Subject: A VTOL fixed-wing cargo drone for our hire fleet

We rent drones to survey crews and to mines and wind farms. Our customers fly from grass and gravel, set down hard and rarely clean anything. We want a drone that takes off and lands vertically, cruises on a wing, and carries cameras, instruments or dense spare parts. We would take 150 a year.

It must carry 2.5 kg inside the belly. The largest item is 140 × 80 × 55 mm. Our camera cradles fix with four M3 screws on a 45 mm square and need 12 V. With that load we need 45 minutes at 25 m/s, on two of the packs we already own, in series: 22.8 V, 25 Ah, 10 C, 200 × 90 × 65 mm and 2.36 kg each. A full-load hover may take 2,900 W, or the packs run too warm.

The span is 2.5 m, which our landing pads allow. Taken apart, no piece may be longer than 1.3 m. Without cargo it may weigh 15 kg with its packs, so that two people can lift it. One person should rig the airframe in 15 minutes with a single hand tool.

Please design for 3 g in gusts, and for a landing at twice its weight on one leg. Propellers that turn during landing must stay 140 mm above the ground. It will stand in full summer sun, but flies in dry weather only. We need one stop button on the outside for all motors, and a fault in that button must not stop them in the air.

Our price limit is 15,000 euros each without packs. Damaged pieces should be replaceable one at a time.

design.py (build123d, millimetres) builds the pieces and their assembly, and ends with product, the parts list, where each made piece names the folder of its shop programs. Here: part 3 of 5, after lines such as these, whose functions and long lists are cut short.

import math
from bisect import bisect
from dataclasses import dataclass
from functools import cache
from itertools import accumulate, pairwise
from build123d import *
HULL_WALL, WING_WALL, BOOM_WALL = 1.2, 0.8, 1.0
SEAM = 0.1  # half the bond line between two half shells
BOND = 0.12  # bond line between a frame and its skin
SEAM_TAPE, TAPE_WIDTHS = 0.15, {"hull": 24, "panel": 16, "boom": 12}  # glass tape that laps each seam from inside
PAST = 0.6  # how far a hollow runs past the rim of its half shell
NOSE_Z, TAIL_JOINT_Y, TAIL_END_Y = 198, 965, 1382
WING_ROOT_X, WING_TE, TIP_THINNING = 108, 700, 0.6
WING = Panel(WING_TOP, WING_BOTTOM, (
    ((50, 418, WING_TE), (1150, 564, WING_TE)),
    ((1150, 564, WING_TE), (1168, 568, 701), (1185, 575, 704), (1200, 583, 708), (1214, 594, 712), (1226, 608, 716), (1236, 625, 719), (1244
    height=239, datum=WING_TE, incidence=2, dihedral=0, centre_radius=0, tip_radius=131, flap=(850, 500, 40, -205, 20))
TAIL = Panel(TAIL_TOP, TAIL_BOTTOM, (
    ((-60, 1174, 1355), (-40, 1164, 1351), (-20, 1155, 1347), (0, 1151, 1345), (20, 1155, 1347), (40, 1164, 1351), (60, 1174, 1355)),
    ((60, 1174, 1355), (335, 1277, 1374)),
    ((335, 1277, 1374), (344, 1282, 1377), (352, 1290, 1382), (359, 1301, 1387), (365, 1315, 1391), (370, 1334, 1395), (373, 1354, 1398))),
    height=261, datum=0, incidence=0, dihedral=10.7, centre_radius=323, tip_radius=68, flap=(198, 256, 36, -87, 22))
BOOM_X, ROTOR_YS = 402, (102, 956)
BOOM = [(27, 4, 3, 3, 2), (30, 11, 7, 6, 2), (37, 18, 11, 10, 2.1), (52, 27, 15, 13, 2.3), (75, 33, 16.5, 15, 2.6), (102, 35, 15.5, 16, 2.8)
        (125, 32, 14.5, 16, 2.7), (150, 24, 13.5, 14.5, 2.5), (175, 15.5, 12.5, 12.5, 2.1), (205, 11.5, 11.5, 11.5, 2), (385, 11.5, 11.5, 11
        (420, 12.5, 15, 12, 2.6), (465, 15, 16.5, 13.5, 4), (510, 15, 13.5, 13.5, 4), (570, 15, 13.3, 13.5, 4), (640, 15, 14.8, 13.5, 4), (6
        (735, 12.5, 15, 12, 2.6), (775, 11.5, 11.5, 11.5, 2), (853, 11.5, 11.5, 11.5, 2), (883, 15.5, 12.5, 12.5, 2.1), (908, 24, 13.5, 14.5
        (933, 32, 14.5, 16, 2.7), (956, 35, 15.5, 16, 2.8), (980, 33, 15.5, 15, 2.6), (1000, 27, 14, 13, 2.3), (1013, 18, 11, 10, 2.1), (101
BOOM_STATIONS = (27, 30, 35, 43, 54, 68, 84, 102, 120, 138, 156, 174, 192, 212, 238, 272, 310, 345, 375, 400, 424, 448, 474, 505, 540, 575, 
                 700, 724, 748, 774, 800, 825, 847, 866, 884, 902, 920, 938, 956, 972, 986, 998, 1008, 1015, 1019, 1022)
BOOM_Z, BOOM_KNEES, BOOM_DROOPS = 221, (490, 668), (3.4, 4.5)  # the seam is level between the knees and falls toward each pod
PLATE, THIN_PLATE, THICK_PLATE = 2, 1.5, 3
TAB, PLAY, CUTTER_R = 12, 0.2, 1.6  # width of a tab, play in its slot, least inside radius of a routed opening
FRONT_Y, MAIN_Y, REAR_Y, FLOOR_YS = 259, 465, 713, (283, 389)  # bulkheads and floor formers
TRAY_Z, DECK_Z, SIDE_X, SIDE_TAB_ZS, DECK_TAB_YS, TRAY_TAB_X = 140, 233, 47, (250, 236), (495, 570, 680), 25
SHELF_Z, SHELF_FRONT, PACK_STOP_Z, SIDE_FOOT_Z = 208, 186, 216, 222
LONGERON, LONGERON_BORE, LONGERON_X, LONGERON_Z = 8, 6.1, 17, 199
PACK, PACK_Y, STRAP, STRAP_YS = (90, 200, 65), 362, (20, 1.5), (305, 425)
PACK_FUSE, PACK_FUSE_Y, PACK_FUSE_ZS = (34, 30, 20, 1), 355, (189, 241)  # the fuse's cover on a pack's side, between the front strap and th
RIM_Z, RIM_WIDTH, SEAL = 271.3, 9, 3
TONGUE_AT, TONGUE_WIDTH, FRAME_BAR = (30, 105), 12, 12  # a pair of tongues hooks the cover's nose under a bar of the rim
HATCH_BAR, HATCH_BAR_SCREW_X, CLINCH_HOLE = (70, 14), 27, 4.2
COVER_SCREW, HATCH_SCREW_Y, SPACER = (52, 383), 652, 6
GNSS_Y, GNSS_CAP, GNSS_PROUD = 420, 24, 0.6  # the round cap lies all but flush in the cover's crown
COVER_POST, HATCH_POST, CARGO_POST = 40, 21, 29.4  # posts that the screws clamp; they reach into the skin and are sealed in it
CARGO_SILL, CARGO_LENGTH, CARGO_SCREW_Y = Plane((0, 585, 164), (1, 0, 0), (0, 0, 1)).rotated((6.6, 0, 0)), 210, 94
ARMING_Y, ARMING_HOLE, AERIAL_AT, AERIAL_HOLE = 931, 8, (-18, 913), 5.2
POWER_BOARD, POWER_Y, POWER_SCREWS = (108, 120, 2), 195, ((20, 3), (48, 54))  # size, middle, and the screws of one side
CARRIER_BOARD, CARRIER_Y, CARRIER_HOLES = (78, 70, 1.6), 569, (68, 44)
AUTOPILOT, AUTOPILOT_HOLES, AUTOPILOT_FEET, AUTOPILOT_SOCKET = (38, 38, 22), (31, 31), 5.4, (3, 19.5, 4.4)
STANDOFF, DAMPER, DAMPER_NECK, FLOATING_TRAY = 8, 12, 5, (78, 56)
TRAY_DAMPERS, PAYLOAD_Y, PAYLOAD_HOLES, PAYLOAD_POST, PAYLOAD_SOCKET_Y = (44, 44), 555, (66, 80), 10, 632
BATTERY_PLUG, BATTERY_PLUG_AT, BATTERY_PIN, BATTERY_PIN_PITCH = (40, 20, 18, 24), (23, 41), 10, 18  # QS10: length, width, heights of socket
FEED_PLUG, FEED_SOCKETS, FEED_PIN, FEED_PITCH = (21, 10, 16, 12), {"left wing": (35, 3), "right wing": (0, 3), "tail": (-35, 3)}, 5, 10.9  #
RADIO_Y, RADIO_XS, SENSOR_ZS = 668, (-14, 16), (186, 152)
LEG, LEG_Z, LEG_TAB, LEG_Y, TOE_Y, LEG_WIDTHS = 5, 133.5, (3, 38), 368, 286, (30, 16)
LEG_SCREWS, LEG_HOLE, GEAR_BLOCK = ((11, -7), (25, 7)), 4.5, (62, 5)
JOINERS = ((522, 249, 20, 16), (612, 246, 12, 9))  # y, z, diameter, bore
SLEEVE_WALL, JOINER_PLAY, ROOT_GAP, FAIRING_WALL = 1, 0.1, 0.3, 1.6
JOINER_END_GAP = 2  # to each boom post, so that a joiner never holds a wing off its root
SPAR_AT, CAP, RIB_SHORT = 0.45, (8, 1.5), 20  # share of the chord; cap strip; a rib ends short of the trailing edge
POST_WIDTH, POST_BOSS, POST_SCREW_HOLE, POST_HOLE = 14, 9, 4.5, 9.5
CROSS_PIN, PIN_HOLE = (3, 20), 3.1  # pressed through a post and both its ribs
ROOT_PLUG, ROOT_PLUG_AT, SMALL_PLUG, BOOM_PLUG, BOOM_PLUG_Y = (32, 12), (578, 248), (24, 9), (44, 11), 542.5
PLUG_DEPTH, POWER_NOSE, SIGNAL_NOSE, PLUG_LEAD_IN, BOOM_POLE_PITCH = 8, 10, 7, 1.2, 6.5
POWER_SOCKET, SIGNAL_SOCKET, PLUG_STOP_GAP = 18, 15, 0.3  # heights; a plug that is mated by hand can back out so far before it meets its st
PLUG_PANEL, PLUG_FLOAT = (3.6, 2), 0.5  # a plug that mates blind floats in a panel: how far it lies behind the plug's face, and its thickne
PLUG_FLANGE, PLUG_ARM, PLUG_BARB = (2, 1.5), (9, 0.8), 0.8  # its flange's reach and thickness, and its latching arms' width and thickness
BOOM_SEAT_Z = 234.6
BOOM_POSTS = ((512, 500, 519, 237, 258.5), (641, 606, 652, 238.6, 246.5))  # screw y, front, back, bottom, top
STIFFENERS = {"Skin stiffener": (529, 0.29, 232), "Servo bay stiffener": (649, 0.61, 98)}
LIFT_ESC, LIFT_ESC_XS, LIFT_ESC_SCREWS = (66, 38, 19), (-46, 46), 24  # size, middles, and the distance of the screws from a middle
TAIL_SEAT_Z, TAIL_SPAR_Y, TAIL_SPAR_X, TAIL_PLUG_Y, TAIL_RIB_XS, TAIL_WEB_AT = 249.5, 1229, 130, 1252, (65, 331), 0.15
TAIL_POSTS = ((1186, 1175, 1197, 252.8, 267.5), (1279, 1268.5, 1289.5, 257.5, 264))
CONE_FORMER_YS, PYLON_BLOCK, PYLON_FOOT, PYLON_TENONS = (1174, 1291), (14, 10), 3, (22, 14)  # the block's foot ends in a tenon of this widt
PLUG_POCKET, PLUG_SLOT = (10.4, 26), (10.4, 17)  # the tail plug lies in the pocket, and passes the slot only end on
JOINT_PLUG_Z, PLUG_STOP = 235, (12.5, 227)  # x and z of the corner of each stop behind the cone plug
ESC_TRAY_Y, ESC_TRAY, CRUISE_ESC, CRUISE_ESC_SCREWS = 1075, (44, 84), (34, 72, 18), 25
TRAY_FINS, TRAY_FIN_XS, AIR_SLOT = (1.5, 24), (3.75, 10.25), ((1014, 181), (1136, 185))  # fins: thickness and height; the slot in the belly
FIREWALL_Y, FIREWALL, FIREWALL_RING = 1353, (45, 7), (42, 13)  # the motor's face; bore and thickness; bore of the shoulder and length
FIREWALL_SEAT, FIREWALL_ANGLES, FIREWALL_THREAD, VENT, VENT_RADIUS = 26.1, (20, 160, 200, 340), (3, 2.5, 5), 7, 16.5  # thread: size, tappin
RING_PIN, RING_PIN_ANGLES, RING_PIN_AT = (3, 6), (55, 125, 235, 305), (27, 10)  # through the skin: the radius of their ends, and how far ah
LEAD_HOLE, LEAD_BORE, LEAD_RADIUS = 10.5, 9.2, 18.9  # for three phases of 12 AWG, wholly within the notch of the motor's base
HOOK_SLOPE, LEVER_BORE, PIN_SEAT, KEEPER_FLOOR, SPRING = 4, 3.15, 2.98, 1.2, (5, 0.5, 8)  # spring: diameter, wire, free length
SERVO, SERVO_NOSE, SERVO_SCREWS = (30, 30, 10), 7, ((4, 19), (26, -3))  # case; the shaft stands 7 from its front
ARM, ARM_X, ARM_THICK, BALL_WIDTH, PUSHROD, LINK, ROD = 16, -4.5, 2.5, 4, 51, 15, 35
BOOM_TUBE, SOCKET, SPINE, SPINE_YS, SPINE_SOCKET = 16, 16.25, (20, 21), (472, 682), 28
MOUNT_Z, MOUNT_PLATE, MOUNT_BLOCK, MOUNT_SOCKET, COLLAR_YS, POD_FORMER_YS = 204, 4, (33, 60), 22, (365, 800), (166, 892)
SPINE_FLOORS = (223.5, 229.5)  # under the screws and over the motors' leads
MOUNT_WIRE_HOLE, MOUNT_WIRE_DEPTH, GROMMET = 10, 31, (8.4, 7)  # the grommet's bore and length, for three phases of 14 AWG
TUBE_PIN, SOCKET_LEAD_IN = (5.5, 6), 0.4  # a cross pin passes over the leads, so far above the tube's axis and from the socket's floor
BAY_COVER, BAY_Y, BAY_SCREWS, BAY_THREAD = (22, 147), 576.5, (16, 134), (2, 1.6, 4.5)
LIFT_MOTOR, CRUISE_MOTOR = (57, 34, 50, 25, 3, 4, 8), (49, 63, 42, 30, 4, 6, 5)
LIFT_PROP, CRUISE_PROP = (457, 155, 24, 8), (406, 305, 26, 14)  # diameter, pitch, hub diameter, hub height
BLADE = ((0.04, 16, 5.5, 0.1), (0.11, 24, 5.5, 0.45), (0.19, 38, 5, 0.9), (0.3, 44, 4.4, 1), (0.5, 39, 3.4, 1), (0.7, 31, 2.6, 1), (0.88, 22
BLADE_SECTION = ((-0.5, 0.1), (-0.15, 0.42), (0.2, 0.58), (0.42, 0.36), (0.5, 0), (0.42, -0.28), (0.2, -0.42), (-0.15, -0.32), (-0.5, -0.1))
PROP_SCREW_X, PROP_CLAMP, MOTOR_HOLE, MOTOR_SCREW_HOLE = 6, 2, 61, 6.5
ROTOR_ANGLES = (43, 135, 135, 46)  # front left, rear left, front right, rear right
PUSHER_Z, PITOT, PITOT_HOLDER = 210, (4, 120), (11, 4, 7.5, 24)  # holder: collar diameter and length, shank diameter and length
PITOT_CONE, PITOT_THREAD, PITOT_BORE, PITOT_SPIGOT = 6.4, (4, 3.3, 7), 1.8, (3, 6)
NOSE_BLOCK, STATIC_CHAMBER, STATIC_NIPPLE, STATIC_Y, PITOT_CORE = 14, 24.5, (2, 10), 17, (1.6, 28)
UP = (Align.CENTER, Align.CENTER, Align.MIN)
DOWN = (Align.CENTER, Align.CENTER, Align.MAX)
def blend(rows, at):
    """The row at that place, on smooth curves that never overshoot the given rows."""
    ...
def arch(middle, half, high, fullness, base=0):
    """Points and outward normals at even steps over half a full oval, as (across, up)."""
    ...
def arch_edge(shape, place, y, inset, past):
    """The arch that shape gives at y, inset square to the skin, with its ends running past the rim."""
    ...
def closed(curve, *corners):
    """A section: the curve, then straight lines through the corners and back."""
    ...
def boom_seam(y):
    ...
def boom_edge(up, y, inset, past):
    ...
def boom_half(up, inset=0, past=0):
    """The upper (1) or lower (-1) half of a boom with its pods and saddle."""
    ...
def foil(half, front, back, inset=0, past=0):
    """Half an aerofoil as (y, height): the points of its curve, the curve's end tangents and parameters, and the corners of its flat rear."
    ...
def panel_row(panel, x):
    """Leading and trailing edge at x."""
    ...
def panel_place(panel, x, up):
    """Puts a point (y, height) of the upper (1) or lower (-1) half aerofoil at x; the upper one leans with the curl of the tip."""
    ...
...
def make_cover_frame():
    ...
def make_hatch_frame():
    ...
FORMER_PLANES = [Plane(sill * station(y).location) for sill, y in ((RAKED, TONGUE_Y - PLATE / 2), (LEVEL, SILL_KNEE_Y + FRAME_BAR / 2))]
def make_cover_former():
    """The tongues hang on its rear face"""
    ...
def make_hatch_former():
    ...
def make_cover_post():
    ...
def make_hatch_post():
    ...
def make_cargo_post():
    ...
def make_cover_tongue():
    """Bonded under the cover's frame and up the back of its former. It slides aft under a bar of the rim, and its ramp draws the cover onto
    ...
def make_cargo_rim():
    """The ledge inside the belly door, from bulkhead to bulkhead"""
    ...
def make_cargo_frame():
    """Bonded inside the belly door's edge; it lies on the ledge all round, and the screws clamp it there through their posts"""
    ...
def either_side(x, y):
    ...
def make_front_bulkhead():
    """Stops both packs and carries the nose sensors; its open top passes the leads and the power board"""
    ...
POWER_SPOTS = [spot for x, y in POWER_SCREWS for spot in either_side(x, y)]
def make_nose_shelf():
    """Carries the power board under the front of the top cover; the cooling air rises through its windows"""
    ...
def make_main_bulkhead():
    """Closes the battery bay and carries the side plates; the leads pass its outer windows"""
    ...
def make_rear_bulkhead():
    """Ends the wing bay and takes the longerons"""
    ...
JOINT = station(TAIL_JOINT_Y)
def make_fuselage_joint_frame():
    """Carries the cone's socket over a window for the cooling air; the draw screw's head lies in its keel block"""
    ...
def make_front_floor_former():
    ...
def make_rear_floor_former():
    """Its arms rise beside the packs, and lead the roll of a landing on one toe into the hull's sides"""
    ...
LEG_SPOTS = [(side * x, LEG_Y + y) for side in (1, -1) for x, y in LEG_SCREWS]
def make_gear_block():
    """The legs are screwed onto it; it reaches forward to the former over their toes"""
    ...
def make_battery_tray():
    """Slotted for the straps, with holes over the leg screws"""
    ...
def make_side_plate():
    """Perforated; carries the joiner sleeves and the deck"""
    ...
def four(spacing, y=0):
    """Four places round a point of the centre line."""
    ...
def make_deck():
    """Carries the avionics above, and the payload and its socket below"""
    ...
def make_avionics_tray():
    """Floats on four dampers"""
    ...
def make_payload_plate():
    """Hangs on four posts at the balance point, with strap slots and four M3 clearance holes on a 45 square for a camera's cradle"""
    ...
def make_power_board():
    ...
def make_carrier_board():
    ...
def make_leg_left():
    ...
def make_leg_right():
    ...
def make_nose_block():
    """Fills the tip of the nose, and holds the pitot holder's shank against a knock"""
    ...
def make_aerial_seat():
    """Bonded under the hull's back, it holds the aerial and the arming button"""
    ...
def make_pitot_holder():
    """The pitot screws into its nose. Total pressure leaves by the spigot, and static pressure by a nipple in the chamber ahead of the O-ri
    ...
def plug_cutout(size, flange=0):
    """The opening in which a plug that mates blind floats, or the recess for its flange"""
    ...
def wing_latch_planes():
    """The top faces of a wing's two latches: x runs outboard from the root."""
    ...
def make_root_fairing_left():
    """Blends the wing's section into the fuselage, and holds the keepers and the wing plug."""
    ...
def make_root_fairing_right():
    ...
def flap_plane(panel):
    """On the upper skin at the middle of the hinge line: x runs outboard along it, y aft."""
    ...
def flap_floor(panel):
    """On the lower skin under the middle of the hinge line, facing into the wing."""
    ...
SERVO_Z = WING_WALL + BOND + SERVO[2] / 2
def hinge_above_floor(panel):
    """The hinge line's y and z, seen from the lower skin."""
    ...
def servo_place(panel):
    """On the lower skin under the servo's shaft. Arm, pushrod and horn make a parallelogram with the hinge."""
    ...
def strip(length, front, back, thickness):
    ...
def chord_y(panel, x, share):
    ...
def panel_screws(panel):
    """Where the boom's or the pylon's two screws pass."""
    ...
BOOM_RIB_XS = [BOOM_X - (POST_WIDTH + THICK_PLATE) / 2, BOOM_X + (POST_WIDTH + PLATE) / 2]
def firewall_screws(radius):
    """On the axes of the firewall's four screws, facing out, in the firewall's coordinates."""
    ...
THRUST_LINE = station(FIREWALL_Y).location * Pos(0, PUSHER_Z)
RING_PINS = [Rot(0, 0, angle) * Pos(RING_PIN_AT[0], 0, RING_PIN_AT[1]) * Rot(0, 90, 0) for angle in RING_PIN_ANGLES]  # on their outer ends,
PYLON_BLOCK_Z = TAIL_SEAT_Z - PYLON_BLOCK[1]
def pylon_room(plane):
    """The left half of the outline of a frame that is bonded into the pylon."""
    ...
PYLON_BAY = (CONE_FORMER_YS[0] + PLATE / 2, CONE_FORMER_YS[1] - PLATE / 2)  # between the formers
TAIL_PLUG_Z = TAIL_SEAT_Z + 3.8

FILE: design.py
PLUG_LEDGE = TAIL_PLUG_Z - PLUG_DEPTH - PLUG_STOP_GAP - PYLON_BLOCK_Z  # over the block's underside


def pylon_foot():
    """The block's foot narrows with the pylon; its ends are the tenons."""
    (wide, narrow), front, back = (width / 2 for width in PYLON_TENONS), PYLON_BAY[0] - PLATE - 1, PYLON_BAY[1] + PLATE + 1
    with BuildSketch() as foot:
        Polygon((0, front), (wide, front), (wide, back - 30), (narrow, back - 8), (narrow, back), (0, back), align=None)
        mirror(about=Plane.YZ)
    return foot.sketch


def make_pylon_rib():
    """Spreads the pylon block's load into both skins"""
    with BuildPart() as rib:
        with BuildSketch():
            with Locations((SEAM, -4)):  # a wider bond line toward the trailing edge
                add(pylon_room(Plane.XY.offset(PYLON_BLOCK_Z)))
            add(window(0, 30, *PYLON_BAY), mode=Mode.INTERSECT)
            mirror(about=Plane.YZ)
            add(pylon_foot())
            with Locations((0, TAIL_PLUG_Y - 3)):
                RectangleRounded(PLUG_SLOT[0], PLUG_SLOT[1] + 10, 2, mode=Mode.SUBTRACT)
        extrude(amount=PLATE / 2, both=True)
    return rib.part


def make_pylon_block():
    """Tapped M4 for the tailplane's screws, and held in both formers by its tenons; two ledges under the tail plug keep it in its socket"""
    with BuildPart() as block:
        with BuildSketch():
            add(pylon_foot())
        extrude(amount=PYLON_FOOT)
        with BuildSketch():
            add(window(-PYLON_BLOCK[0] / 2, PYLON_BLOCK[0] / 2, PYLON_BAY[0] + BOND, PYLON_BAY[1] - BOND, 2))
        extrude(amount=PYLON_BLOCK[1])
        with BuildSketch():
            add(window(-4.5, 4.5, TAIL_POSTS[0][0] + 10, TAIL_PLUG_Y - 18, 3))
            with Locations((0, TAIL_PLUG_Y)):
                RectangleRounded(*PLUG_SLOT, 2)
            with Locations(*panel_screws(TAIL)):
                Circle(2)
        extrude(amount=PYLON_BLOCK[1], mode=Mode.SUBTRACT)
        with BuildSketch(Plane.XY.offset(PLUG_LEDGE)):
            with Locations((0, TAIL_PLUG_Y)):
                RectangleRounded(*PLUG_POCKET, 2)
        extrude(amount=PYLON_BLOCK[1], mode=Mode.SUBTRACT)
    return block.part


def make_firewall_ring():
    """Bonded into the cone and pinned through its skin; the firewall slides in from behind and stops on its shoulder, and its grommet in the scallop at the top"""
    with BuildPart() as ring:
        with BuildSketch():
            with Locations((0, -PUSHER_Z)):
                add(hull_room(station(FIREWALL_Y)))
            Circle(FIREWALL_RING[0] / 2, mode=Mode.SUBTRACT)
            with Locations((0, LEAD_RADIUS)):
                Circle(LEAD_HOLE / 2 + PLAY, mode=Mode.SUBTRACT)
        extrude(amount=FIREWALL_RING[1])
        Cylinder(FIREWALL[0] / 2, 2 * FIREWALL[1], mode=Mode.SUBTRACT)
        with Locations(*firewall_screws(FIREWALL_SEAT)):
            Box(2 * FIREWALL_RING[1], 16, 3, align=UP, mode=Mode.SUBTRACT)
            Cylinder(1.7, 10, mode=Mode.SUBTRACT)
        with Locations(*RING_PINS):
            Cylinder(PIN_SEAT / 2, 3 * RING_PIN[1], mode=Mode.SUBTRACT)
    return ring.part


FIREWALL_RADIUS = FIREWALL[0] / 2 - 0.05


def make_firewall():
    """Four M4 on a 30 circle for the cruise motor, with which it comes out; three vents cool the motor, and its phases pass the notch at the top"""
    with BuildPart() as firewall:
        with BuildSketch():
            Circle(FIREWALL_RADIUS)
            Circle(6, mode=Mode.SUBTRACT)
            with PolarLocations(CRUISE_MOTOR[3] / 2, 4, 45):
                Circle(2.25, mode=Mode.SUBTRACT)
            with PolarLocations(VENT_RADIUS, 3, 180, 270):
                Circle(VENT / 2, mode=Mode.SUBTRACT)
            with Locations((0, LEAD_RADIUS)):
                Circle(LEAD_HOLE / 2, mode=Mode.SUBTRACT)
        extrude(amount=FIREWALL[1])
        with Locations(*firewall_screws(FIREWALL_RADIUS)):
            add(threaded(*FIREWALL_THREAD), mode=Mode.SUBTRACT)
    return firewall.part


def make_controller_tray():
    """The cruise controller's heat sink: it lies on the longerons, and its fins reach down between them into the slot in the belly"""
    with BuildPart() as tray:
        with BuildSketch():
            RectangleRounded(*ESC_TRAY, 4)
            with GridLocations(1, 2 * CRUISE_ESC_SCREWS, 1, 2):
                Circle(1.7, mode=Mode.SUBTRACT)
        extrude(amount=THICK_PLATE)
        with BuildSketch():
            with Locations(*(spot for x in TRAY_FIN_XS for spot in either_side(x, 0))):
                Rectangle(TRAY_FINS[0], ESC_TRAY[1])
        extrude(amount=-TRAY_FINS[1])
    return tray.part


# ---------------------------------------------------------------- booms

def boom_openings(up):
    with BuildSketch() as openings:
        with Locations(*((0, y) for y in ROTOR_YS)):
            if up < 0:
                Circle(MOTOR_HOLE / 2)
            else:
                with PolarLocations(LIFT_MOTOR[3] / 2, 4, 45):
                    Circle(MOTOR_SCREW_HOLE / 2)
        if up > 0:
            with Locations(*((0, post[0]) for post in BOOM_POSTS)):
                Circle(POST_HOLE / 2)
            with Locations((0, BOOM_PLUG_Y)):
                RectangleRounded(BOOM_PLUG[1] + 2 * PLUG_FLANGE[0] + 2, BOOM_PLUG[0] + 2, 2)
        else:
            with Locations((0, BAY_Y)):
                RectangleRounded(BAY_COVER[0] + 0.6, BAY_COVER[1] + 0.6, 4.3)
    return openings.sketch


@cache
def boom_shell(up):
    with BuildPart() as shell:
        add(boom_half(up))
        add(boom_half(up, BOOM_WALL, PAST), mode=Mode.SUBTRACT)
    return shell.part


def boom_skin(up):
    with BuildPart() as skin:
        add(boom_shell(up))
        with BuildSketch():
            add(boom_openings(up))
        extrude(amount=300, mode=Mode.SUBTRACT)
    return skin.part


def make_boom_top():
    return boom_skin(1)


def make_boom_bottom():
    return boom_skin(-1)


def tube_line(end, y):
    """On the axis of the front (0) or rear (1) boom tube at y, facing its pod."""
    way, droop = (-1, 1)[end], math.radians(BOOM_DROOPS[end])
    return Plane((0, y, BOOM_Z - way * (y - BOOM_KNEES[end]) * math.tan(droop)), (1, 0, 0), (0, way * math.cos(droop), -math.sin(droop)))


def tube_socket(depth):
    """The socket for a boom tube, from z = 0 down, with its lead-in."""
    with BuildPart() as hole:
        add(drilled(SOCKET, depth))
        with Locations((0, 0, -SOCKET_LEAD_IN)):
            Cone(SOCKET / 2, SOCKET / 2 + 2, 2, align=UP)
    return hole.part


def tube_pin(mouth, depth):
    """The middle of the cross pin that sets and locks a tube in its socket; its z axis runs along x."""
    up = Vector(0, -mouth.z_dir.Z, mouth.z_dir.Y) * math.copysign(1, mouth.z_dir.Y)
    return Plane(mouth.offset(TUBE_PIN[1] - depth).origin + up * TUBE_PIN[0], (0, 1, 0), (1, 0, 0)).location


SPINE_MOUTHS = [tube_line(end, y) for end, y in enumerate(SPINE_YS)]
SPINE_PINS = [tube_pin(mouth, SPINE_SOCKET) for mouth in SPINE_MOUTHS]

def make_boom_spine():
    """An inverted channel that joins both tubes under the wing, and carries the boom's plug"""
    width, height = SPINE
    (front_screw, *_), (rear_screw, *_) = BOOM_POSTS
    with BuildPart() as spine:
        with BuildSketch(Plane.XY.offset(BOOM_Z)):
            add(window(-width / 2, width / 2, *SPINE_YS, 1))
        extrude(amount=height / 2, both=True)
        with BuildSketch(Plane.XY.offset(BOOM_Z)):
            with Locations((0, front_screw), (0, rear_screw)):
                Circle(POST_BOSS / 2)
        extrude(amount=BOOM_SEAT_Z - BOOM_Z)
        with BuildSketch(Plane.XY.offset(SPINE_FLOORS[0])):
            add(window(-6, 6, SPINE_YS[0] + SPINE_SOCKET - 1, SPINE_YS[1] - SPINE_SOCKET + 1, 4.2))
        extrude(amount=-height, mode=Mode.SUBTRACT)
        with BuildSketch(Plane.XY.offset(SPINE_FLOORS[1])):
            add(window(1.5 - width / 2, width / 2 - 1.5, front_screw + 6, rear_screw - 6, 4.2))
        extrude(amount=-height, mode=Mode.SUBTRACT)
        with BuildSketch():
            with Locations((0, front_screw), (0, rear_screw)):
                Circle(2)
            with Locations(Location((0, BOOM_PLUG_Y), 90)):
                add(plug_cutout(BOOM_PLUG))
        extrude(amount=300, mode=Mode.SUBTRACT)
        with Locations(*SPINE_MOUTHS):
            add(tube_socket(SPINE_SOCKET), mode=Mode.SUBTRACT)
        with Locations(*SPINE_PINS):
            Cylinder(PIN_SEAT / 2, 2 * width, mode=Mode.SUBTRACT)
        with Locations(*(Location((x, y, BOOM_Z - height / 2), (180, 0, 0)) for x, y in four(BAY_SCREWS, BAY_Y))):
            add(threaded(*BAY_THREAD), mode=Mode.SUBTRACT)
    return spine.part


def mount_socket(end):
    """The mouth of a motor mount's socket, facing out; the mount's origin is on the motor's axis and its y runs toward the wing."""
    droop = math.radians(BOOM_DROOPS[end])
    return Plane((0, MOUNT_BLOCK[1], boom_seam(ROTOR_YS[end]) + MOUNT_BLOCK[1] * math.tan(droop)), (1, 0, 0), (0, math.cos(droop), math.sin(droop)))


def motor_mount(end):
    """The lift motor hangs under its plate, and the phase leads run through its socket"""
    socket = mount_socket(end)
    with BuildPart() as mount:
        with BuildSketch(Plane.XY.offset(MOUNT_Z)) as plate:
            Circle(18)
            add(window(-SPINE[0] / 2, SPINE[0] / 2, 0, MOUNT_BLOCK[1]))
            fillet([corner for corner in plate.vertices() if 0 < corner.Y < 18], 6)
            Circle(5.5, mode=Mode.SUBTRACT)
            with PolarLocations(LIFT_MOTOR[3] / 2, 4, 45):
                Circle(1.7, mode=Mode.SUBTRACT)
        extrude(amount=MOUNT_PLATE)
        with BuildSketch(Plane.XY.offset(round(socket.origin.Z - 0.5, 1))):
            add(window(-SPINE[0] / 2, SPINE[0] / 2, *MOUNT_BLOCK))
        extrude(amount=10, both=True)
        add(socket.location * tube_socket(MOUNT_SOCKET), mode=Mode.SUBTRACT)
        add(socket.location * drilled(MOUNT_WIRE_HOLE, MOUNT_WIRE_DEPTH), mode=Mode.SUBTRACT)
        with Locations(tube_pin(socket, MOUNT_SOCKET)):
            Cylinder(PIN_SEAT / 2, 2 * SPINE[0], mode=Mode.SUBTRACT)
    return mount.part


def make_front_motor_mount():
    return motor_mount(0)


def make_rear_motor_mount():
    return motor_mount(1)


def make_bay_cover():
    """Closes the spine from below, where the motors' leads are plugged to the boom's"""
    with BuildPart() as cover:
        with BuildSketch():
            RectangleRounded(*BAY_COVER, 4)
            with Locations(*four(BAY_SCREWS)):
                Circle(1.2, mode=Mode.SUBTRACT)
        extrude(amount=THIN_PLATE / 2, both=True)
    return cover.part


def boom_former(y, bond, rise=0):
    """Centres the shell on the tube; where the shell widens, the tube's droop asks for a rise"""
    def shape(up):
        return lambda y: arch(0, (row := blend(BOOM, y))[0], row[1 if up > 0 else 2] + SEAM, row[3])
    with BuildPart() as former:
        with BuildSketch():
            with BuildLine():
                for up in (1, -1):
                    add(arch_edge(shape(up), lambda y, p: Vector(p.X, up * p.Y + rise), y + PLATE / 2, BOOM_WALL + bond, 0))
            make_face()
            Circle(BOOM_TUBE / 2 + 0.05, mode=Mode.SUBTRACT)
        extrude(amount=PLATE / 2, both=True)
    return former.part


def make_boom_collar():
    return boom_former(COLLAR_YS[0], BOND)


def make_pod_former():
    return boom_former(POD_FORMER_YS[0], 0.09, 0.05)


# ---------------------------------------------------------------- seam tapes

def seam_tape(kind, curves, places):
    """Lies on both skins of a seam. At each place and depth under the skin, curves gives the two edges that start in the seam."""
    def across_seam(place, depth):
        runs = [[curve.position_at(k * TAPE_WIDTHS[kind] / 12, PositionMode.LENGTH) for k in range(7)] for curve in curves(place, depth)]
        return Edge.make_spline([*runs[0][:0:-1], (runs[0][0] + runs[1][0]) / 2, *runs[1][1:]], parameters=list(range(13)))
    faces = [[across_seam(place, depth) for depth in (0, SEAM_TAPE)] for place in places]
    return Solid.make_loft([Wire([outer, inner, *(Edge.make_line(outer @ end, inner @ end) for end in (0, 1))]) for outer, inner in faces], ruled=len(places) == 2)


def hull_tape(up, front, back):
    """Under the hull's back (1) or on its keel (-1)."""
    def curves(y, depth):
        edges = cut_of(hull_whole(HULL_WALL), station(y)).edges()
        return [station(y).location * Pos(0, -up * depth) * (edge if up * (edge @ 0).Y > up * (edge @ 1).Y else edge.reversed()) for edge in edges.sort_by(Axis.X)]
    count = math.ceil((back - front) / 25)
    return seam_tape("hull", curves, [front + (back - front) * k / count for k in range(count + 1)])


@cache
def nose_tape(panel, *xs):
    """Behind the leading edge of the left wing or tail half."""
    def curves(x, depth):
        halves = [(panel_place(panel, x, up), foil(half, *panel_row(panel, x), WING_WALL + depth, SEAM)) for up, half in ((1, panel.top), (-1, panel.bottom))]
        return [Edge.make_spline([place(p) for p in points], [place(way) - place(Vector()) for way in ways], parameters=marks, scale=False) for place, (points, ways, marks, _) in halves]
    return seam_tape("panel", curves, xs)


@cache
def boom_tape():
    """Along the left side of a boom."""
    return seam_tape("boom", lambda y, depth: [boom_edge(up, y, BOOM_WALL + depth, 0) for up in (1, -1)], BOOM_STATIONS[5:-5])


# ---------------------------------------------------------------- bought parts

def tube(outside, bore, length):
    with BuildPart() as part:
        Cylinder(outside / 2, length, align=UP)
        Cylinder(bore / 2, length, align=UP, mode=Mode.SUBTRACT)
    return part.part


def pin(diameter, length):
    with BuildPart() as part:
        Cylinder(diameter / 2, length, align=UP)
        chamfer(part.edges().filter_by(GeomType.CIRCLE), diameter / 10)
    return part.part


def case(width, length, height, radius=2):
    """The housing of an electronic unit, standing on z = 0."""
    with BuildPart() as part:
        with BuildSketch():
            RectangleRounded(width, length, radius)
        extrude(amount=height)
        chamfer(part.edges().group_by(Axis.Z)[-1], 0.6)
    return part.part


HEADS = {"cap": {2: (3.8, 2, 1.5), 3: (5.5, 3, 2.5), 4: (7, 4, 3)}, "button": {3: (5.7, 1.65, 2), 4: (7.6, 2.2, 2.5)}, "pan": {2: (4, 1.6, 1.4), 2.2: (4.2, 1.8, 1.4)}}


@cache
def screw(kind, diameter, length):
    across, high, key = HEADS[kind][diameter]
    with BuildPart() as part:
        Cylinder(across / 2, high, align=UP)
        fillet(part.edges().group_by(Axis.Z)[-1], high * (0.1 if kind == "cap" else 0.7))
        Cylinder(diameter / 2, length, align=DOWN)
        chamfer(part.edges().group_by(Axis.Z)[0], diameter * 0.12)
        with BuildSketch(Plane.XY.offset(high)):
            if kind == "pan":
                Rectangle(key * 1.3, 0.5)
                Rectangle(0.5, key * 1.3)
            else:
                RegularPolygon(key / 2, 6, major_radius=False)
        extrude(amount=-0.55 * high, mode=Mode.SUBTRACT)
    return part.part


def hexagon(flats, height, thread):
    with BuildPart() as part:
        with BuildSketch():
            RegularPolygon(flats / 2, 6, major_radius=False)
            Circle(thread / 2, mode=Mode.SUBTRACT)
        extrude(amount=height)
    return part.part


def make_propeller_nut():
    with BuildPart() as nut:
        add(hexagon(10, 5.2, 6))
        add(tube(9.4, 6, 7))
        fillet(nut.edges().group_by(Axis.Z)[-1].sort_by(SortBy.LENGTH)[-1], 0.9)
    return nut.part


def make_clinch_nut():
    with BuildPart() as nut:
        Cylinder(3.15, 1.5, align=UP)
        Cylinder(2.1, 0.9, align=DOWN)
        Cylinder(1.5, 6, mode=Mode.SUBTRACT)
    return nut.part


def motor_base(motor):
    """The base and bearing tube of an outrunner; its mounting face lies on z = 0."""
    bell, height, stator, circle, thread, _, foot = motor
    with BuildPart() as base:
        with BuildSketch():
            Circle(stator / 2)
            with PolarLocations(stator / 2, 4):
                Circle(stator * 0.16, mode=Mode.SUBTRACT)
            with PolarLocations(circle / 2, 4, 45):
                Circle(thread / 2, mode=Mode.SUBTRACT)
        extrude(amount=foot)
        Cylinder(9.5, height - 7, align=UP)
        Cylinder(4.05, height, align=UP, mode=Mode.SUBTRACT)
        Cylinder(6, 2.5, align=UP, mode=Mode.SUBTRACT)
    return base.part


def motor_windings(motor):
    _, height, stator, *_, foot = motor
    with BuildPart() as windings:
        with BuildSketch(Plane.XY.offset(foot + 1)):
            Circle(stator / 2)
            Circle(9.5, mode=Mode.SUBTRACT)
            with PolarLocations(stator * 0.45, 12):
                Rectangle(stator * 0.3, 2, mode=Mode.SUBTRACT)
        extrude(amount=height - foot - 6)
    return windings.part


def motor_bell(motor, stud, prop_screws):
    """The bell with its magnets and shaft; a collar under the bearings retains it."""
    bell, height, stator, _, _, shaft, foot = motor
    with BuildPart() as rotor:
        with BuildSketch(Plane.XZ):
            Polygon((0, 0.9), (5.5, 0.9), (5.5, 2.4), (4, 2.4), (4, height - 6.9), (8.5, height - 6.9), (8.5, height - 4), (stator / 2 + 0.3, height - 4),
                    (stator / 2 + 0.3, foot + 2), (bell / 2, foot + 2), (bell / 2, height - 3.5), (bell / 2 - 1.5, height - 2), (10, height - 2),
                    (10, height), (shaft / 2, height), (shaft / 2, height + stud - 0.5), (shaft / 2 - 0.5, height + stud), (0, height + stud), align=None)
        revolve(axis=Axis.Z)
        with BuildSketch(Plane.XY.offset(height)):
            with PolarLocations(stator / 4 + 5.3, 6, 30):
                RectangleRounded(stator / 2 - 14, stator * 0.22, 2)
            if prop_screws:
                with Locations(*either_side(PROP_SCREW_X, 0)):
                    Circle(1.5)
        extrude(amount=-5.6, mode=Mode.SUBTRACT)
    return rotor.part


def propeller(sizes, hand, bore, screws):
    """Two blades that push toward +z; hand 1 turns counter-clockwise."""
    diameter, pitch, hub, height = sizes
    scale_of_blade, sections = diameter / LIFT_PROP[0], []
    for share, chord, thickness, twist in BLADE:
        radius = share * diameter / 2
        angle = hand * min(math.atan(pitch / (2 * math.pi * radius)), math.radians(28)) * twist
        ahead, up = Vector(0, math.cos(angle), math.sin(angle)) * (hand * chord * scale_of_blade), Vector(0, -math.sin(angle), math.cos(angle)) * thickness
        sections.append(closed(Edge.make_spline([Vector(radius, 0, 0) + ahead * u + up * v for u, v in BLADE_SECTION], parameters=list(range(len(BLADE_SECTION))))))
    with BuildPart() as prop:
        Cylinder(hub / 2, height)
        with PolarLocations(0, 2):
            add(Solid.make_loft(sections))
        Cylinder(bore / 2 + 0.03, height, mode=Mode.SUBTRACT)
        if screws:
            with Locations(*either_side(PROP_SCREW_X, 0)):
                Cylinder(1.6, height, mode=Mode.SUBTRACT)
    return prop.part


def make_propeller_clamp():
    with BuildPart() as clamp:
        with BuildSketch():
            Circle(11)
            with Locations(*either_side(PROP_SCREW_X, 0)):
                Circle(1.7, mode=Mode.SUBTRACT)
        extrude(amount=PROP_CLAMP / 2, both=True)
    return clamp.part


def make_servo_case():
    """Its shaft lies on the x axis and leaves at x = 0."""
    with BuildPart() as body:
        with BuildSketch():
            add(window(0, SERVO[0], -SERVO_NOSE, SERVO[1] - SERVO_NOSE, 1.5))
            with Locations(*SERVO_SCREWS):
                Circle(1, mode=Mode.SUBTRACT)
        extrude(amount=SERVO[2] / 2, both=True)
        Cylinder(2.55, 8.2, rotation=(0, 90, 0), mode=Mode.SUBTRACT)
    return body.part


def make_servo_arm():
    with BuildPart() as arm:
        with BuildSketch(Plane.YZ.offset(ARM_X)):
            Circle(4)
            Polygon((-3.5, 0), (-2.5, -ARM), (2.5, -ARM), (3.5, 0), align=None)
            with Locations((0, -ARM)):
                Circle(2.5)
                Circle(1, mode=Mode.SUBTRACT)
        extrude(amount=ARM_THICK)
        with BuildSketch(Plane.YZ.offset(ARM_X)):
            Circle(2.5)
        extrude(amount=4 - ARM_X)
    return arm.part


def horn(panel):
    """Its base lies under z = 0, and its eye on the z axis."""
    drop = ARM - hinge_above_floor(panel)[1]
    with BuildPart() as part:
        with BuildSketch():
            add(window(-7, 7, 6, 22, 2))
        extrude(amount=-1.2)
        with BuildSketch(Plane.YZ):
            Polygon((7, 0), (-1.7, 2.2 - drop), (1.7, -2.2 - drop), (20, 0), align=None)
            with Locations((0, -drop)):
                Circle(2.8)
                Circle(1, mode=Mode.SUBTRACT)
        extrude(amount=ARM_THICK / 2, both=True)
    return part.part


def make_link_ball():
    with BuildPart() as ball:
        Sphere(2.4)
        Box(6, 6, BALL_WIDTH, mode=Mode.INTERSECT)
        Cylinder(1.02, 6, mode=Mode.SUBTRACT)
    return ball.part


def make_link_eye():
    """Its eye lies round the z axis, and its tapped shank along x."""
    with BuildPart() as link:
        Cylinder(3.6, 2.6)
        with BuildSketch(Plane.YZ.offset(3.2)):
            Circle(1.8)
        extrude(amount=LINK - 3.2)
        Sphere(2.45, mode=Mode.SUBTRACT)
        with BuildSketch(Plane.YZ.offset(LINK)):
            Circle(1)
        extrude(amount=-9, mode=Mode.SUBTRACT)
    return link.part


def make_rod():
    with BuildPart() as rod:
        Cylinder(1, ROD, align=DOWN)
    return rod.part


def plug(size, nose, play):
    """Its body lies behind z = 0 and its keyed nose ahead, with this play in the socket."""
    with BuildPart() as part:
        with BuildSketch():
            RectangleRounded(*size, 2)
        extrude(amount=-PLUG_DEPTH)
        with BuildSketch():
            Trapezoid(size[0] - 3.4 - play, size[1] - 3 - play, 75)
        extrude(amount=nose)
        chamfer(part.edges().group_by(Axis.Z)[-1], PLUG_LEAD_IN)
    return part.part


def panel_plug(size):
    """Mates blind, and finds its socket by the lead-in. Its flange bears on the panel as it is mated, and the barbs of four arms as it is drawn."""
    (front, thickness), (width, arm), side = PLUG_PANEL, PLUG_ARM, size[1] / 2
    behind, root = -front - thickness - 0.1, -arm
    with BuildPart() as part:
        add(plug(size, POWER_NOSE, 0.4))
        with BuildSketch(Plane.XY.offset(-front)):
            RectangleRounded(size[0], size[1] + 2 * PLUG_FLANGE[0], 2)
        extrude(amount=PLUG_FLANGE[1])
        with BuildSketch(Plane.XY.offset(root)):
            with Locations(*four((size[0] / 2 - 2, size[1] + 2))):
                Rectangle(width + 1, 2 * (arm + PLUG_BARB + 1.4))
        extrude(amount=-PLUG_DEPTH, mode=Mode.SUBTRACT)
        for x in (size[0] / 4 - 1, 1 - size[0] / 4):
            with BuildSketch(Plane.YZ.offset(x)):
                Polygon((side - arm, root), (side - arm, -PLUG_DEPTH), (side, -PLUG_DEPTH), (side + PLUG_FLOAT + PLUG_BARB, behind), (side, behind), (side, root), align=None)
                mirror(about=Plane.YZ)
            extrude(amount=width / 2, both=True)
    return part.part


def socket(size, nose, height, flange_at, flange):
    """It stands on z = 0 over its plug's nose."""
    with BuildPart() as part:
        with BuildSketch():
            RectangleRounded(*size, 2)
        extrude(amount=height)
        with BuildSketch(Plane.XY.offset(flange_at)):
            RectangleRounded(*flange, 1)
        extrude(amount=3)
        with BuildSketch():
            Trapezoid(size[0] - 3.4, size[1] - 3, 75)
        extrude(amount=nose + 0.6, mode=Mode.SUBTRACT)
    return part.part


def make_damper():
    """A rubber ball with a neck and a lip for each plate."""
    neck, half = DAMPER_NECK / 2, DAMPER / 2
    with BuildPart() as damper:
        with BuildSketch(Plane.XZ):
            with BuildLine():
                Polyline((1.2, 0), (1.2, half + PLATE + 1.5), (neck, half + PLATE + 1.5), (neck + 0.8, half + PLATE), (neck, half + PLATE), (neck, half), (4, half))
                TangentArc((6.5, 0), (4, half), tangent=(0, 1))
                Line((6.5, 0), (1.2, 0))
            make_face()
            mirror(about=Plane.XZ)
        revolve(axis=Axis.Z)
    return damper.part


def make_strap():
    """Drawn tight round both packs and the tray."""
    width, thickness = STRAP
    half, low, high = PACK[0] / 2 - 0.2, TRAY_Z - PLATE / 2, TRAY_Z + PLATE / 2 + 2 * PACK[2] - 0.2
    with BuildPart() as strap:
        with BuildSketch():
            add(window(-half - thickness, half + thickness, low - thickness, high + thickness, 2.5))
            add(window(-half, half, low, high, 1), mode=Mode.SUBTRACT)
        extrude(amount=width / 2, both=True)
    return strap.part


PITOT_STUD, ESC_THREAD = 6, 5


def make_pitot():
    """Its collar bears on z = 0. The core takes total pressure from the tip, and the ring round it static pressure from four side holes"""
    (diameter, length), (core, core_length) = PITOT, PITOT_CORE
    tip = length - PITOT_HOLDER[1]
    with BuildPart() as probe:
        with Locations((0, 0, -PITOT_STUD)):
            Cylinder(diameter / 2, tip + PITOT_STUD, align=UP)
        fillet(probe.edges().group_by(Axis.Z)[-1], 1.2)
        Cone(PITOT_CONE / 2, diameter / 2, 3, align=UP)
        with Locations((0, 0, tip - 2 * diameter)):
            Cylinder(1.3, 2 * length, align=DOWN, mode=Mode.SUBTRACT)
        with Locations(*(Location((0, 0, tip - 6 * diameter), turn) for turn in ((90, 0, 0), (0, 90, 0)))):
            Cylinder(0.3, 2 * diameter, mode=Mode.SUBTRACT)
        with Locations((0, 0, -core_length)):
            Cylinder(core / 2, core_length + tip - diameter, align=UP)
        Cylinder(0.5, 3 * length, mode=Mode.SUBTRACT)
    return probe.part


def make_pitot_seal():
    with BuildPart() as ring:
        Torus(1.25, 0.5)
    return ring.part


def boom_tube(end):
    """Cut to length, chamfered, and drilled in one jig for both its cross pins."""
    with BuildPart() as part:
        add(tube(BOOM_TUBE, BOOM_TUBE - 2, BOOM_TUBES[end]))
        chamfer(part.edges().filter_by(GeomType.CIRCLE).group_by(SortBy.RADIUS)[-1], 0.3)
        with Locations(*(TUBE_STARTS[end].inverse() * place for place in (SPINE_PINS[end], MOUNT_PINS[end]))):
            Cylinder(1.52, 2 * BOOM_TUBE, mode=Mode.SUBTRACT)
    return part.part


def controller(size, screws):
    """A speed controller; its cooling face lies on z = 0 and is tapped M3."""
    with BuildPart() as part:
        add(case(*size))
        with Locations(*screws):
            Cylinder(1.5, ESC_THREAD, align=UP, mode=Mode.SUBTRACT)
    return part.part


def make_satellite_receiver():
    """The aerial's cap lies in the cover, whose crown is at z = 0; the receiver and compass hang under it."""
    with BuildPart() as receiver:
        with Locations((0, 0, GNSS_PROUD)):
            Cylinder(GNSS_CAP / 2, GNSS_PROUD + 4, align=DOWN)
        fillet(receiver.edges().group_by(Axis.Z)[-1], GNSS_PROUD)
        with Locations((0, 0, -4)):
            Cylinder(20, 13, align=DOWN)
    return receiver.part


def make_arming_button():
    with BuildPart() as button:
        Cylinder(5, 0.8, align=UP)
        Cylinder(3.95, 14, align=DOWN)
        with Locations((0, 0, 0.8)):
            Cylinder(3, 0.8, mode=Mode.SUBTRACT)
    return button.part


def make_aerial():
    with BuildPart() as aerial:
        Cylinder(2.55, 16)
        fillet(aerial.edges().group_by(Axis.Z)[-1], 1.5)
    return aerial.part


def make_autopilot():
    """It stands on four tapped feet, with its header in the carrier board's socket."""
    with BuildPart() as autopilot:
        with Locations((0, 0, AUTOPILOT_FEET)):
            add(case(*AUTOPILOT, 3))
            Box(*AUTOPILOT_SOCKET[:2], AUTOPILOT_FEET - AUTOPILOT_SOCKET[2], align=DOWN)
        with Locations(*four(AUTOPILOT_HOLES)):
            Cylinder(2.2, AUTOPILOT_FEET, align=UP)
            Cylinder(1, 6, align=UP, mode=Mode.SUBTRACT)
    return autopilot.part


def power_socket(size):
    length, width, height, _ = size
    with BuildPart() as part:
        add(case(length, width, height, 1))
        with BuildSketch(Plane.XY.offset(height)):
            Trapezoid(length - 2.4, width - 2.4, 80)
        extrude(amount=6 - height, mode=Mode.SUBTRACT)
    return part.part


def power_plug(size):
    length, width, height, grip = size
    with BuildPart() as part:
        with Locations((0, 0, height)):
            add(case(length, width, grip, 1))
        with BuildSketch(Plane.XY.offset(height)):
            Trapezoid(length - 2.35, width - 2.35, 80)
        extrude(amount=6.5 - height)
    return part.part


def make_standoff():
    with BuildPart() as standoff:
        Cylinder(0.59 * 5.5, STANDOFF, align=UP)
        chamfer(standoff.edges().filter_by(GeomType.CIRCLE), 0.08 * 5.5)
        with BuildSketch():
            RegularPolygon(5.5 / 2, 6, major_radius=False, rotation=30)
        extrude(amount=STANDOFF, mode=Mode.INTERSECT)
        Cylinder(1.5, STANDOFF, align=UP, mode=Mode.SUBTRACT)
    return standoff.part


# ---------------------------------------------------------------- places

OVER = Rot(180, 0, 0)
PANELS = (WING, TAIL)


def across(place, flip="z"):
    """The same place on the right-hand side, for a piece that is symmetric in its own x, y or z."""
    plane = Plane(place)
    origin, x, z = (Vector(-v.X, v.Y, v.Z) for v in (plane.origin, plane.x_dir, plane.z_dir))
    return Plane(origin, -x if flip == "x" else x, -z if flip == "z" else z).location


def both(piece, *places, flip="z"):
    """A left and a right copy at each place."""
    return [spot * piece for place in places for spot in (place, across(place, flip))]


def rib_place(x):
    return Plane.YZ.offset(x).location


def web_place(ends):
    along = ends[1] - ends[0]
    return Plane(ends[0], along, (along.Y, -along.X, 0)).location


def on_flap(panel, depth=0):
    return flap_plane(panel).location * Pos(0, 0, -depth)


def in_servo_bay(panel, x=0, y=0, z=0):
    """Measured from the servo cover's inner face."""
    return servo_place(panel) * Pos(x, y, WING_WALL + BOND + z)


BALL_X = ARM_X - BALL_WIDTH / 2


def pushrod_place(panel, along=0):
    """On the pushrod's axis, so far behind the ball on the servo's arm; x runs along the rod and z through the eyes."""
    rise = math.degrees(math.asin((hinge_above_floor(panel)[1] - SERVO_Z) / PUSHROD))
    return servo_place(panel) * Pos(BALL_X, 0, SERVO_Z - ARM) * Rot(rise, 0, 0) * Plane((0, along, 0), (0, 1, 0), (-1, 0, 0)).location


def horn_place(panel):
    return flap_floor(panel) * Pos(panel.flap[3] + ARM_X + ARM_THICK / 2, hinge_above_floor(panel)[0], 0)


def rotor_place(k):
    """Front left, rear left, front right, rear right: on the propeller's seat, turned as it stands."""
    return Pos(BOOM_X if k < 2 else -BOOM_X, ROTOR_YS[k % 2], MOUNT_Z - LIFT_MOTOR[1]) * Rot(0, 0, ROTOR_ANGLES[k])


def circle_of_four(diameter, start=0):
    return PolarLocations(diameter / 2, 4, start, rotate=False).locations


ROTORS = [rotor_place(k) for k in range(4)]
LIFT_MOTORS = [Pos(rotor.position.X, rotor.position.Y, MOUNT_Z) for rotor in ROTORS]
CRUISE = Plane((0, FIREWALL_Y, PUSHER_Z), (0, 0, 1), (0, 1, 0)).location
PUSHER_SEAT = CRUISE * Pos(0, 0, CRUISE_MOTOR[1])
LEFT_BOOM = Pos(BOOM_X, 0, 0)
NOSE = Plane((0, -0.05, NOSE_Z), (1, 0, 0), (0, -1, 0)).location
CARGO = CARGO_SILL.location
DECK_TOP = DECK_Z + PLATE / 2
SHELF_TOP = SHELF_Z + PLATE / 2
POWER = Pos(0, POWER_Y, SHELF_TOP + STANDOFF)
FLOATING = Pos(0, CARRIER_Y, DECK_TOP + DAMPER + PLATE / 2)
CARRIER = FLOATING * Pos(0, 0, PLATE / 2 + STANDOFF)
PAYLOAD = Pos(0, PAYLOAD_Y, DECK_Z - PLATE - PAYLOAD_POST)
PAYLOAD_FEET = [PAYLOAD * Pos(x, y, PLATE / 2) for x, y in four(PAYLOAD_HOLES)]
POWER_FEET = [Pos(x, POWER_Y + y, SHELF_TOP) for x, y in POWER_SPOTS]
CARRIER_FEET = [FLOATING * Pos(x, y, PLATE / 2) for x, y in four(CARRIER_HOLES)]
BATTERY_PLUGS = [POWER * Pos(x, y, POWER_BOARD[2]) for x, y in either_side(*BATTERY_PLUG_AT)]
LOWER_FUSE, UPPER_FUSE = (rib_place(PACK[0] / 2) * Pos(PACK_FUSE_Y, z) for z in PACK_FUSE_ZS)
PACK_FUSES = [LOWER_FUSE, across(UPPER_FUSE, flip="x")]  # the lower pack's lead leaves on the left, the upper one's on the right
FEED_PLUGS = [POWER * Pos(x, y, POWER_BOARD[2]) * Rot(0, 0, 90) for x, y in FEED_SOCKETS.values()]
COVER_FEET = [RAKED * Pos(x, y, RIM_Z + PLATE / 2) for x, y in COVER_SPOTS]
HATCH_FOOT = Pos(0, HATCH_SCREW_Y, RIM_Z - PLATE / 2)
CARGO_FEET = [CARGO * Pos(x, y, 0) * OVER for x, y in CARGO_SPOTS]
CARGO_HEADS = [foot * Pos(0, 0, THIN_PLATE + CARGO_POST) for foot in CARGO_FEET]
ROOT_JOINT = Plane.YZ.offset(WING_ROOT_X).location * Pos(ROOT_PLUG_AT)
TAIL_JOINT = JOINT.location * Pos(0, JOINT_PLUG_Z)
BOOM_JOINT = Pos(BOOM_X, BOOM_PLUG_Y, BOOM_Z + SPINE[1] / 2 + PLUG_PANEL[0] + ROOT_GAP) * Rot(0, 0, 90)
PYLON_JOINT = Pos(0, TAIL_PLUG_Y, TAIL_PLUG_Z) * Rot(0, 0, 90)
PLUG_BACK = Pos(0, 0, -ROOT_GAP)
JOINER_LENGTH, WING_SLEEVE = 2 * (BOOM_X - JOINER_END_GAP) - POST_WIDTH, BOOM_RIB_XS[0] + THICK_PLATE / 2 - WING_ROOT_X
BOOM_TUBES = [math.floor((abs(ROTOR_YS[end] - SPINE_YS[end]) - MOUNT_BLOCK[1]) / math.cos(math.radians(BOOM_DROOPS[end]))) + SPINE_SOCKET + MOUNT_SOCKET for end in (0, 1)]
TUBE_STARTS = [mouth.offset(0.3 - SPINE_SOCKET).location for mouth in SPINE_MOUTHS]
MOUNTS = [Pos(0, y, 0) * Rot(0, 0, 180 * end) for end, y in enumerate(ROTOR_YS)]
MOUNT_PINS = [mount * tube_pin(mount_socket(end), MOUNT_SOCKET) for end, mount in enumerate(MOUNTS)]
FRONT_LONGERON, REAR_LONGERON, JOINT_PIN = TAIL_JOINT_Y - SEAM - (REAR_Y - 3), CONE_FORMER_YS[1] + 3 - (TAIL_JOINT_Y + SEAM), 60
CONTROLLER_TRAY = Pos(0, ESC_TRAY_Y, LONGERON_Z + LONGERON / 2)
LIFT_ESC_SPOTS, CRUISE_ESC_SPOTS = either_side(LIFT_ESC_SCREWS, 0), [(0, way * CRUISE_ESC_SCREWS) for way in (1, -1)]
BAY = Pos(BOOM_X, BAY_Y, BOOM_Z - SPINE[1] / 2 - THIN_PLATE / 2)
LEAD_WAY = THRUST_LINE * Pos(0, LEAD_RADIUS)
HULL_TAPES = {"Back tape": (1, 704, 900), "Cone tape": (1, 980, 1100), "Front keel tape": (-1, 60, 478), "Rear keel tape": (-1, 697, 910)}
WING_TAPE_XS, TAIL_TAPE_XS = (WING_ROOT_X + 0.5, 1148), (62, 333)


def under_upper_skin(x, share):
    """The middle of a strip of cap that follows this share of the wing's chord."""
    y = chord_y(WING, x, share)
    return skin_plane(WING, x, y, 1, chord_y(WING, x + 1, share) - y, WING_WALL + BOND + CAP[1] / 2).location


def stiffeners(name):
    x, share, length = STIFFENERS[name]
    return both(strip(length, -CAP[0] / 2, CAP[0] / 2, CAP[1]), under_upper_skin(x, share))


def on_joiner(k, x):
    return rib_place(x) * Pos(JOINERS[k][:2])


def sleeve(k, length):
    return tube(JOINERS[k][2] + 2 * SLEEVE_WALL, JOINERS[k][2], length)


def joiner(k):
    return tube(JOINERS[k][2] - JOINER_PLAY, JOINERS[k][3], JOINER_LENGTH)


def on_longeron(y):
    return Plane((LONGERON_X, y, LONGERON_Z), (1, 0, 0), (0, 1, 0)).location


def on_bulkhead(z):
    return station(FRONT_Y - PLATE / 2).location * Pos(0, z)


if __name__ == "__main__":
    latches = [plane.location for plane in (*wing_latch_planes(), tail_latch_plane())]
    cone_formers = [station(y).location for y in CONE_FORMER_YS]
    lift_props = {hand: propeller(LIFT_PROP, hand, LIFT_MOTOR[5], True) for hand in (1, -1)}
    lift_base, lift_windings, lift_bell = motor_base(LIFT_MOTOR), motor_windings(LIFT_MOTOR), motor_bell(LIFT_MOTOR, 4, True)
    tongue, damper, clinch_nut, clamp = make_cover_tongue(), make_damper(), make_clinch_nut(), make_propeller_clamp()
    pack, strap, standoff = case(*PACK, 4), make_strap(), make_standoff()
    large_socket = socket(ROOT_PLUG, POWER_NOSE, POWER_SOCKET, THICK_PLATE, (ROOT_PLUG[0] + 4, ROOT_PLUG[1] + 1))
    small_socket = socket(SMALL_PLUG, SIGNAL_NOSE, SIGNAL_SOCKET, 3, (SMALL_PLUG[0], POST_WIDTH - 0.1))
    boom_socket = socket(BOOM_PLUG, POWER_NOSE, POWER_SOCKET, 3, (BOOM_PLUG[0], POST_WIDTH - 0.1))
    cover_post, cargo_post, payload_post = make_cover_post(), make_cargo_post(), tube(SPACER, 3, PAYLOAD_POST)
    cross_pin, ring_pin, from_middle = pin(*CROSS_PIN), pin(*RING_PIN), Pos(0, 0, -CROSS_PIN[1] / 2)
    battery_socket, battery_plug, feed_socket, feed_plug = (part(size) for size in (BATTERY_PLUG, FEED_PLUG) for part in (power_socket, power_plug))

    assembly = Compound(children=[
        Pos(SEAM, 0, 0) * make_fuselage_left(),  # Fuselage left-1
        Pos(-SEAM, 0, 0) * make_fuselage_right(),  # Fuselage right-1
        Pos() * make_top_cover(),  # Top cover-1
        CARGO * make_cargo_hatch(),  # Cargo hatch-1

        Pos() * make_root_fairing_left(),  # Root fairing left-1
        Pos() * make_root_fairing_right(),  # Root fairing right-1
        Pos() * make_leg_left(),  # Leg left-1
        Pos() * make_leg_right(),  # Leg right-1
        Pos() * make_nose_block(),  # Nose block-1
        NOSE * make_pitot_holder(),  # Pitot holder-1
        NOSE * Pos(0, 0, PITOT_HOLDER[1]) * make_pitot(),  # Pitot tube-1
        NOSE * Pos(0, 0, PITOT_HOLDER[1] - STATIC_CHAMBER + 0.3) * make_pitot_seal(),  # Pitot seal-1
        NOSE * Pos(0, PITOT_THREAD[1] / 2, -STATIC_Y) * Rot(-90, 0, 0) * tube(STATIC_NIPPLE[0], 1.2, STATIC_NIPPLE[1]),  # Static nipple-1
        Pos() * hull_tape(*HULL_TAPES["Back tape"]),  # Back tape-1
        Pos() * hull_tape(*HULL_TAPES["Front keel tape"]),  # Front keel tape-1
        Pos() * hull_tape(*HULL_TAPES["Rear keel tape"]),  # Rear keel tape-1

        station(FRONT_Y).location * make_front_bulkhead(),  # Front bulkhead-1
        station(MAIN_Y).location * make_main_bulkhead(),  # Main bulkhead-1
        station(REAR_Y).location * make_rear_bulkhead(),  # Rear bulkhead-1
        JOINT.location * make_fuselage_joint_frame(),  # Fuselage joint frame-1
        Pos(0, 0, SHELF_Z) * make_nose_shelf(),  # Nose shelf-1
        station(FLOOR_YS[0]).location * make_front_floor_former(),  # Front floor former-1
        station(FLOOR_YS[1]).location * make_rear_floor_former(),  # Rear floor former-1
        Pos(0, 0, LEG_Z - (LEG + GEAR_BLOCK[1]) / 2) * make_gear_block(),  # Gear block-1
        *[Pos(x, y, LEG_Z + LEG / 2) * screw("button", 4, 10) for x, y in LEG_SPOTS],  # Leg screw
        Pos(0, 0, TRAY_Z) * make_battery_tray(),  # Battery tray-1
        *both(make_side_plate(), rib_place(SIDE_X)),  # Side plate
        Pos(0, 0, DECK_Z) * make_deck(),  # Deck-1
        *both(tube(LONGERON, LONGERON_BORE, FRONT_LONGERON), on_longeron(REAR_Y - 3), flip="x"),  # Front longeron
        on_joiner(0, ROOT_GAP - WING_ROOT_X) * sleeve(0, 2 * (WING_ROOT_X - ROOT_GAP)),  # Main centre sleeve-1
        on_joiner(1, ROOT_GAP - WING_ROOT_X) * sleeve(1, 2 * (WING_ROOT_X - ROOT_GAP)),  # Rear centre sleeve-1
        on_joiner(0, -JOINER_LENGTH / 2) * joiner(0),  # Main joiner-1
        on_joiner(1, -JOINER_LENGTH / 2) * joiner(1),  # Rear joiner-1

        RAKED * Pos(0, 0, RIM_Z) * make_cover_rim(),  # Cover rim-1
        Pos(0, 0, RIM_Z) * make_hatch_rim(),  # Hatch rim-1
        RAKED * Pos(0, 0, RIM_Z + (PLATE + SEAL) / 2) * make_cover_seal(),  # Cover seal-1
        Pos(0, 0, RIM_Z + (PLATE + SEAL) / 2) * make_hatch_seal(),  # Hatch seal-1
        RAKED * Pos(0, 0, COVER_Z + THIN_PLATE / 2) * make_cover_frame(),  # Cover frame-1
        Pos(0, 0, COVER_Z + THIN_PLATE / 2) * make_hatch_frame(),  # Hatch frame-1
        FORMER_PLANES[0].location * make_cover_former(),  # Cover former-1
        FORMER_PLANES[1].location * make_hatch_former(),  # Hatch former-1
        *[RAKED * Pos(*spot, COVER_Z) * tongue for spot in either_side(*TONGUE_AT)],  # Cover tongue
        CARGO * Pos(0, 0, PLATE / 2) * make_cargo_rim(),  # Cargo rim-1
        CARGO * Pos(0, 0, -THIN_PLATE / 2) * make_cargo_frame(),  # Cargo frame-1
        HATCH_FOOT * Pos(0, 0, -PLATE / 2) * make_hatch_bar(),  # Hatch bar-1
        *[HATCH_FOOT * Pos(k * HATCH_BAR_SCREW_X, 0, -PLATE) * OVER * clinch_nut for k in (-1, 0, 1)],  # Bar nut
        *[HATCH_FOOT * Pos(k * HATCH_BAR_SCREW_X, 0, PLATE) * screw("button", 3, 6) for k in (-1, 1)],  # Bar screw
        *[foot * Pos(0, 0, -PLATE) * OVER * clinch_nut for foot in COVER_FEET],  # Rim nut
        *[foot * Pos(0, 0, -PLATE) * OVER * clinch_nut for foot in CARGO_FEET],  # Cargo nut
        *[foot * cover_post for foot in COVER_FEET],  # Cover post
        *[head * OVER * cargo_post for head in CARGO_HEADS],  # Cargo post
        HATCH_FOOT * make_hatch_post(),  # Hatch post-1
        *[foot * Pos(0, 0, COVER_POST) * screw("cap", 3, 45) for foot in COVER_FEET],  # Cover screw
        *[head * screw("cap", 3, 35) for head in CARGO_HEADS],  # Cargo screw
        HATCH_FOOT * Pos(0, 0, HATCH_POST) * screw("button", 3, 25),  # Hatch screw-1

        *[Pos(0, PACK_Y, TRAY_Z + PLATE / 2 + k * PACK[2]) * pack for k in (0, 1)],  # Battery pack
        *[station(y).location * strap for y in STRAP_YS],  # Battery strap
        *[place * case(*PACK_FUSE) for place in PACK_FUSES],  # Pack fuse
        POWER * make_power_board(),  # Power board-1
        *[place * battery_socket for place in BATTERY_PLUGS],  # Battery socket
        *[place * battery_plug for place in BATTERY_PLUGS],  # Battery plug
        *[place * feed_socket for place in FEED_PLUGS],  # Feed socket
        *[place * feed_plug for place in FEED_PLUGS],  # Feed plug
        FLOATING * make_avionics_tray(),  # Avionics tray-1
        CARRIER * make_carrier_board(),  # Carrier board-1
        CARRIER * Pos(0, 0, CARRIER_BOARD[2]) * case(*AUTOPILOT_SOCKET, 0.7),  # Autopilot socket-1
        CARRIER * Pos(0, 0, CARRIER_BOARD[2]) * make_autopilot(),  # Autopilot-1
        *[CARRIER * Pos(spot) * OVER * screw("pan", 2, 6) for spot in four(AUTOPILOT_HOLES)],  # Autopilot screw
        *[foot * standoff for foot in (*POWER_FEET, *CARRIER_FEET)],  # Standoff
        *[foot * Pos(0, 0, -PLATE) * OVER * screw("button", 3, 6) for foot in (*POWER_FEET, *CARRIER_FEET)],  # Standoff screw
        *[foot * Pos(0, 0, STANDOFF + size[2]) * screw("button", 3, 5) for size, feet in ((POWER_BOARD, POWER_FEET), (CARRIER_BOARD, CARRIER_FEET)) for foot in feet],  # Board screw
        *[Pos(x, y, DECK_TOP + DAMPER / 2) * damper for x, y in four(TRAY_DAMPERS, CARRIER_Y)],  # Tray damper
        *[foot * payload_post for foot in PAYLOAD_FEET],  # Payload post
        *[foot * end * screw("button", 3, 6) for end in (Pos(0, 0, PAYLOAD_POST + PLATE), Pos(0, 0, -PLATE) * OVER) for foot in PAYLOAD_FEET],  # Payload screw
        PAYLOAD * make_payload_plate(),  # Payload plate-1
        Pos(0, PAYLOAD_SOCKET_Y, DECK_TOP - 3) * socket(SMALL_PLUG, SIGNAL_NOSE, SIGNAL_SOCKET, 3, (SMALL_PLUG[0] + 4, SMALL_PLUG[1] + 4)),  # Payload socket-1
        Pos(RADIO_XS[0], RADIO_Y, DECK_TOP) * case(26, 46, 12),  # Data radio-1
        Pos(RADIO_XS[1], RADIO_Y, DECK_TOP) * case(20, 40, 10),  # Control receiver-1
        on_bulkhead(SENSOR_ZS[0]) * case(20, 26, 9),  # Airspeed sensor-1
        on_bulkhead(SENSOR_ZS[1]) * case(36, 18, 36),  # Height radar-1
        Pos(top_point(0, GNSS_Y)) * make_satellite_receiver(),  # Satellite receiver-1
        Pos(top_point(0, ARMING_Y - 5)) * Pos(0, 5, 0.05) * make_arming_button(),  # Arming button-1
        Pos(top_point(*AERIAL_AT)) * Pos(-SEAM / 2, 0, 0) * make_aerial(),  # Aerial-1
        Pos() * make_aerial_seat(),  # Aerial seat-1
        *both(panel_plug(ROOT_PLUG), ROOT_JOINT * PLUG_BACK, flip="x"),  # Wing plug
        *both(large_socket, ROOT_JOINT, flip="x"),  # Wing socket
        TAIL_JOINT * plug(ROOT_PLUG, POWER_NOSE, -0.05),  # Cone plug-1
        TAIL_JOINT * large_socket,  # Cone socket-1
        *both(panel_plug(BOOM_PLUG), BOOM_JOINT * PLUG_BACK, flip="x"),  # Boom plug
        *both(boom_socket, BOOM_JOINT, flip="x"),  # Boom socket
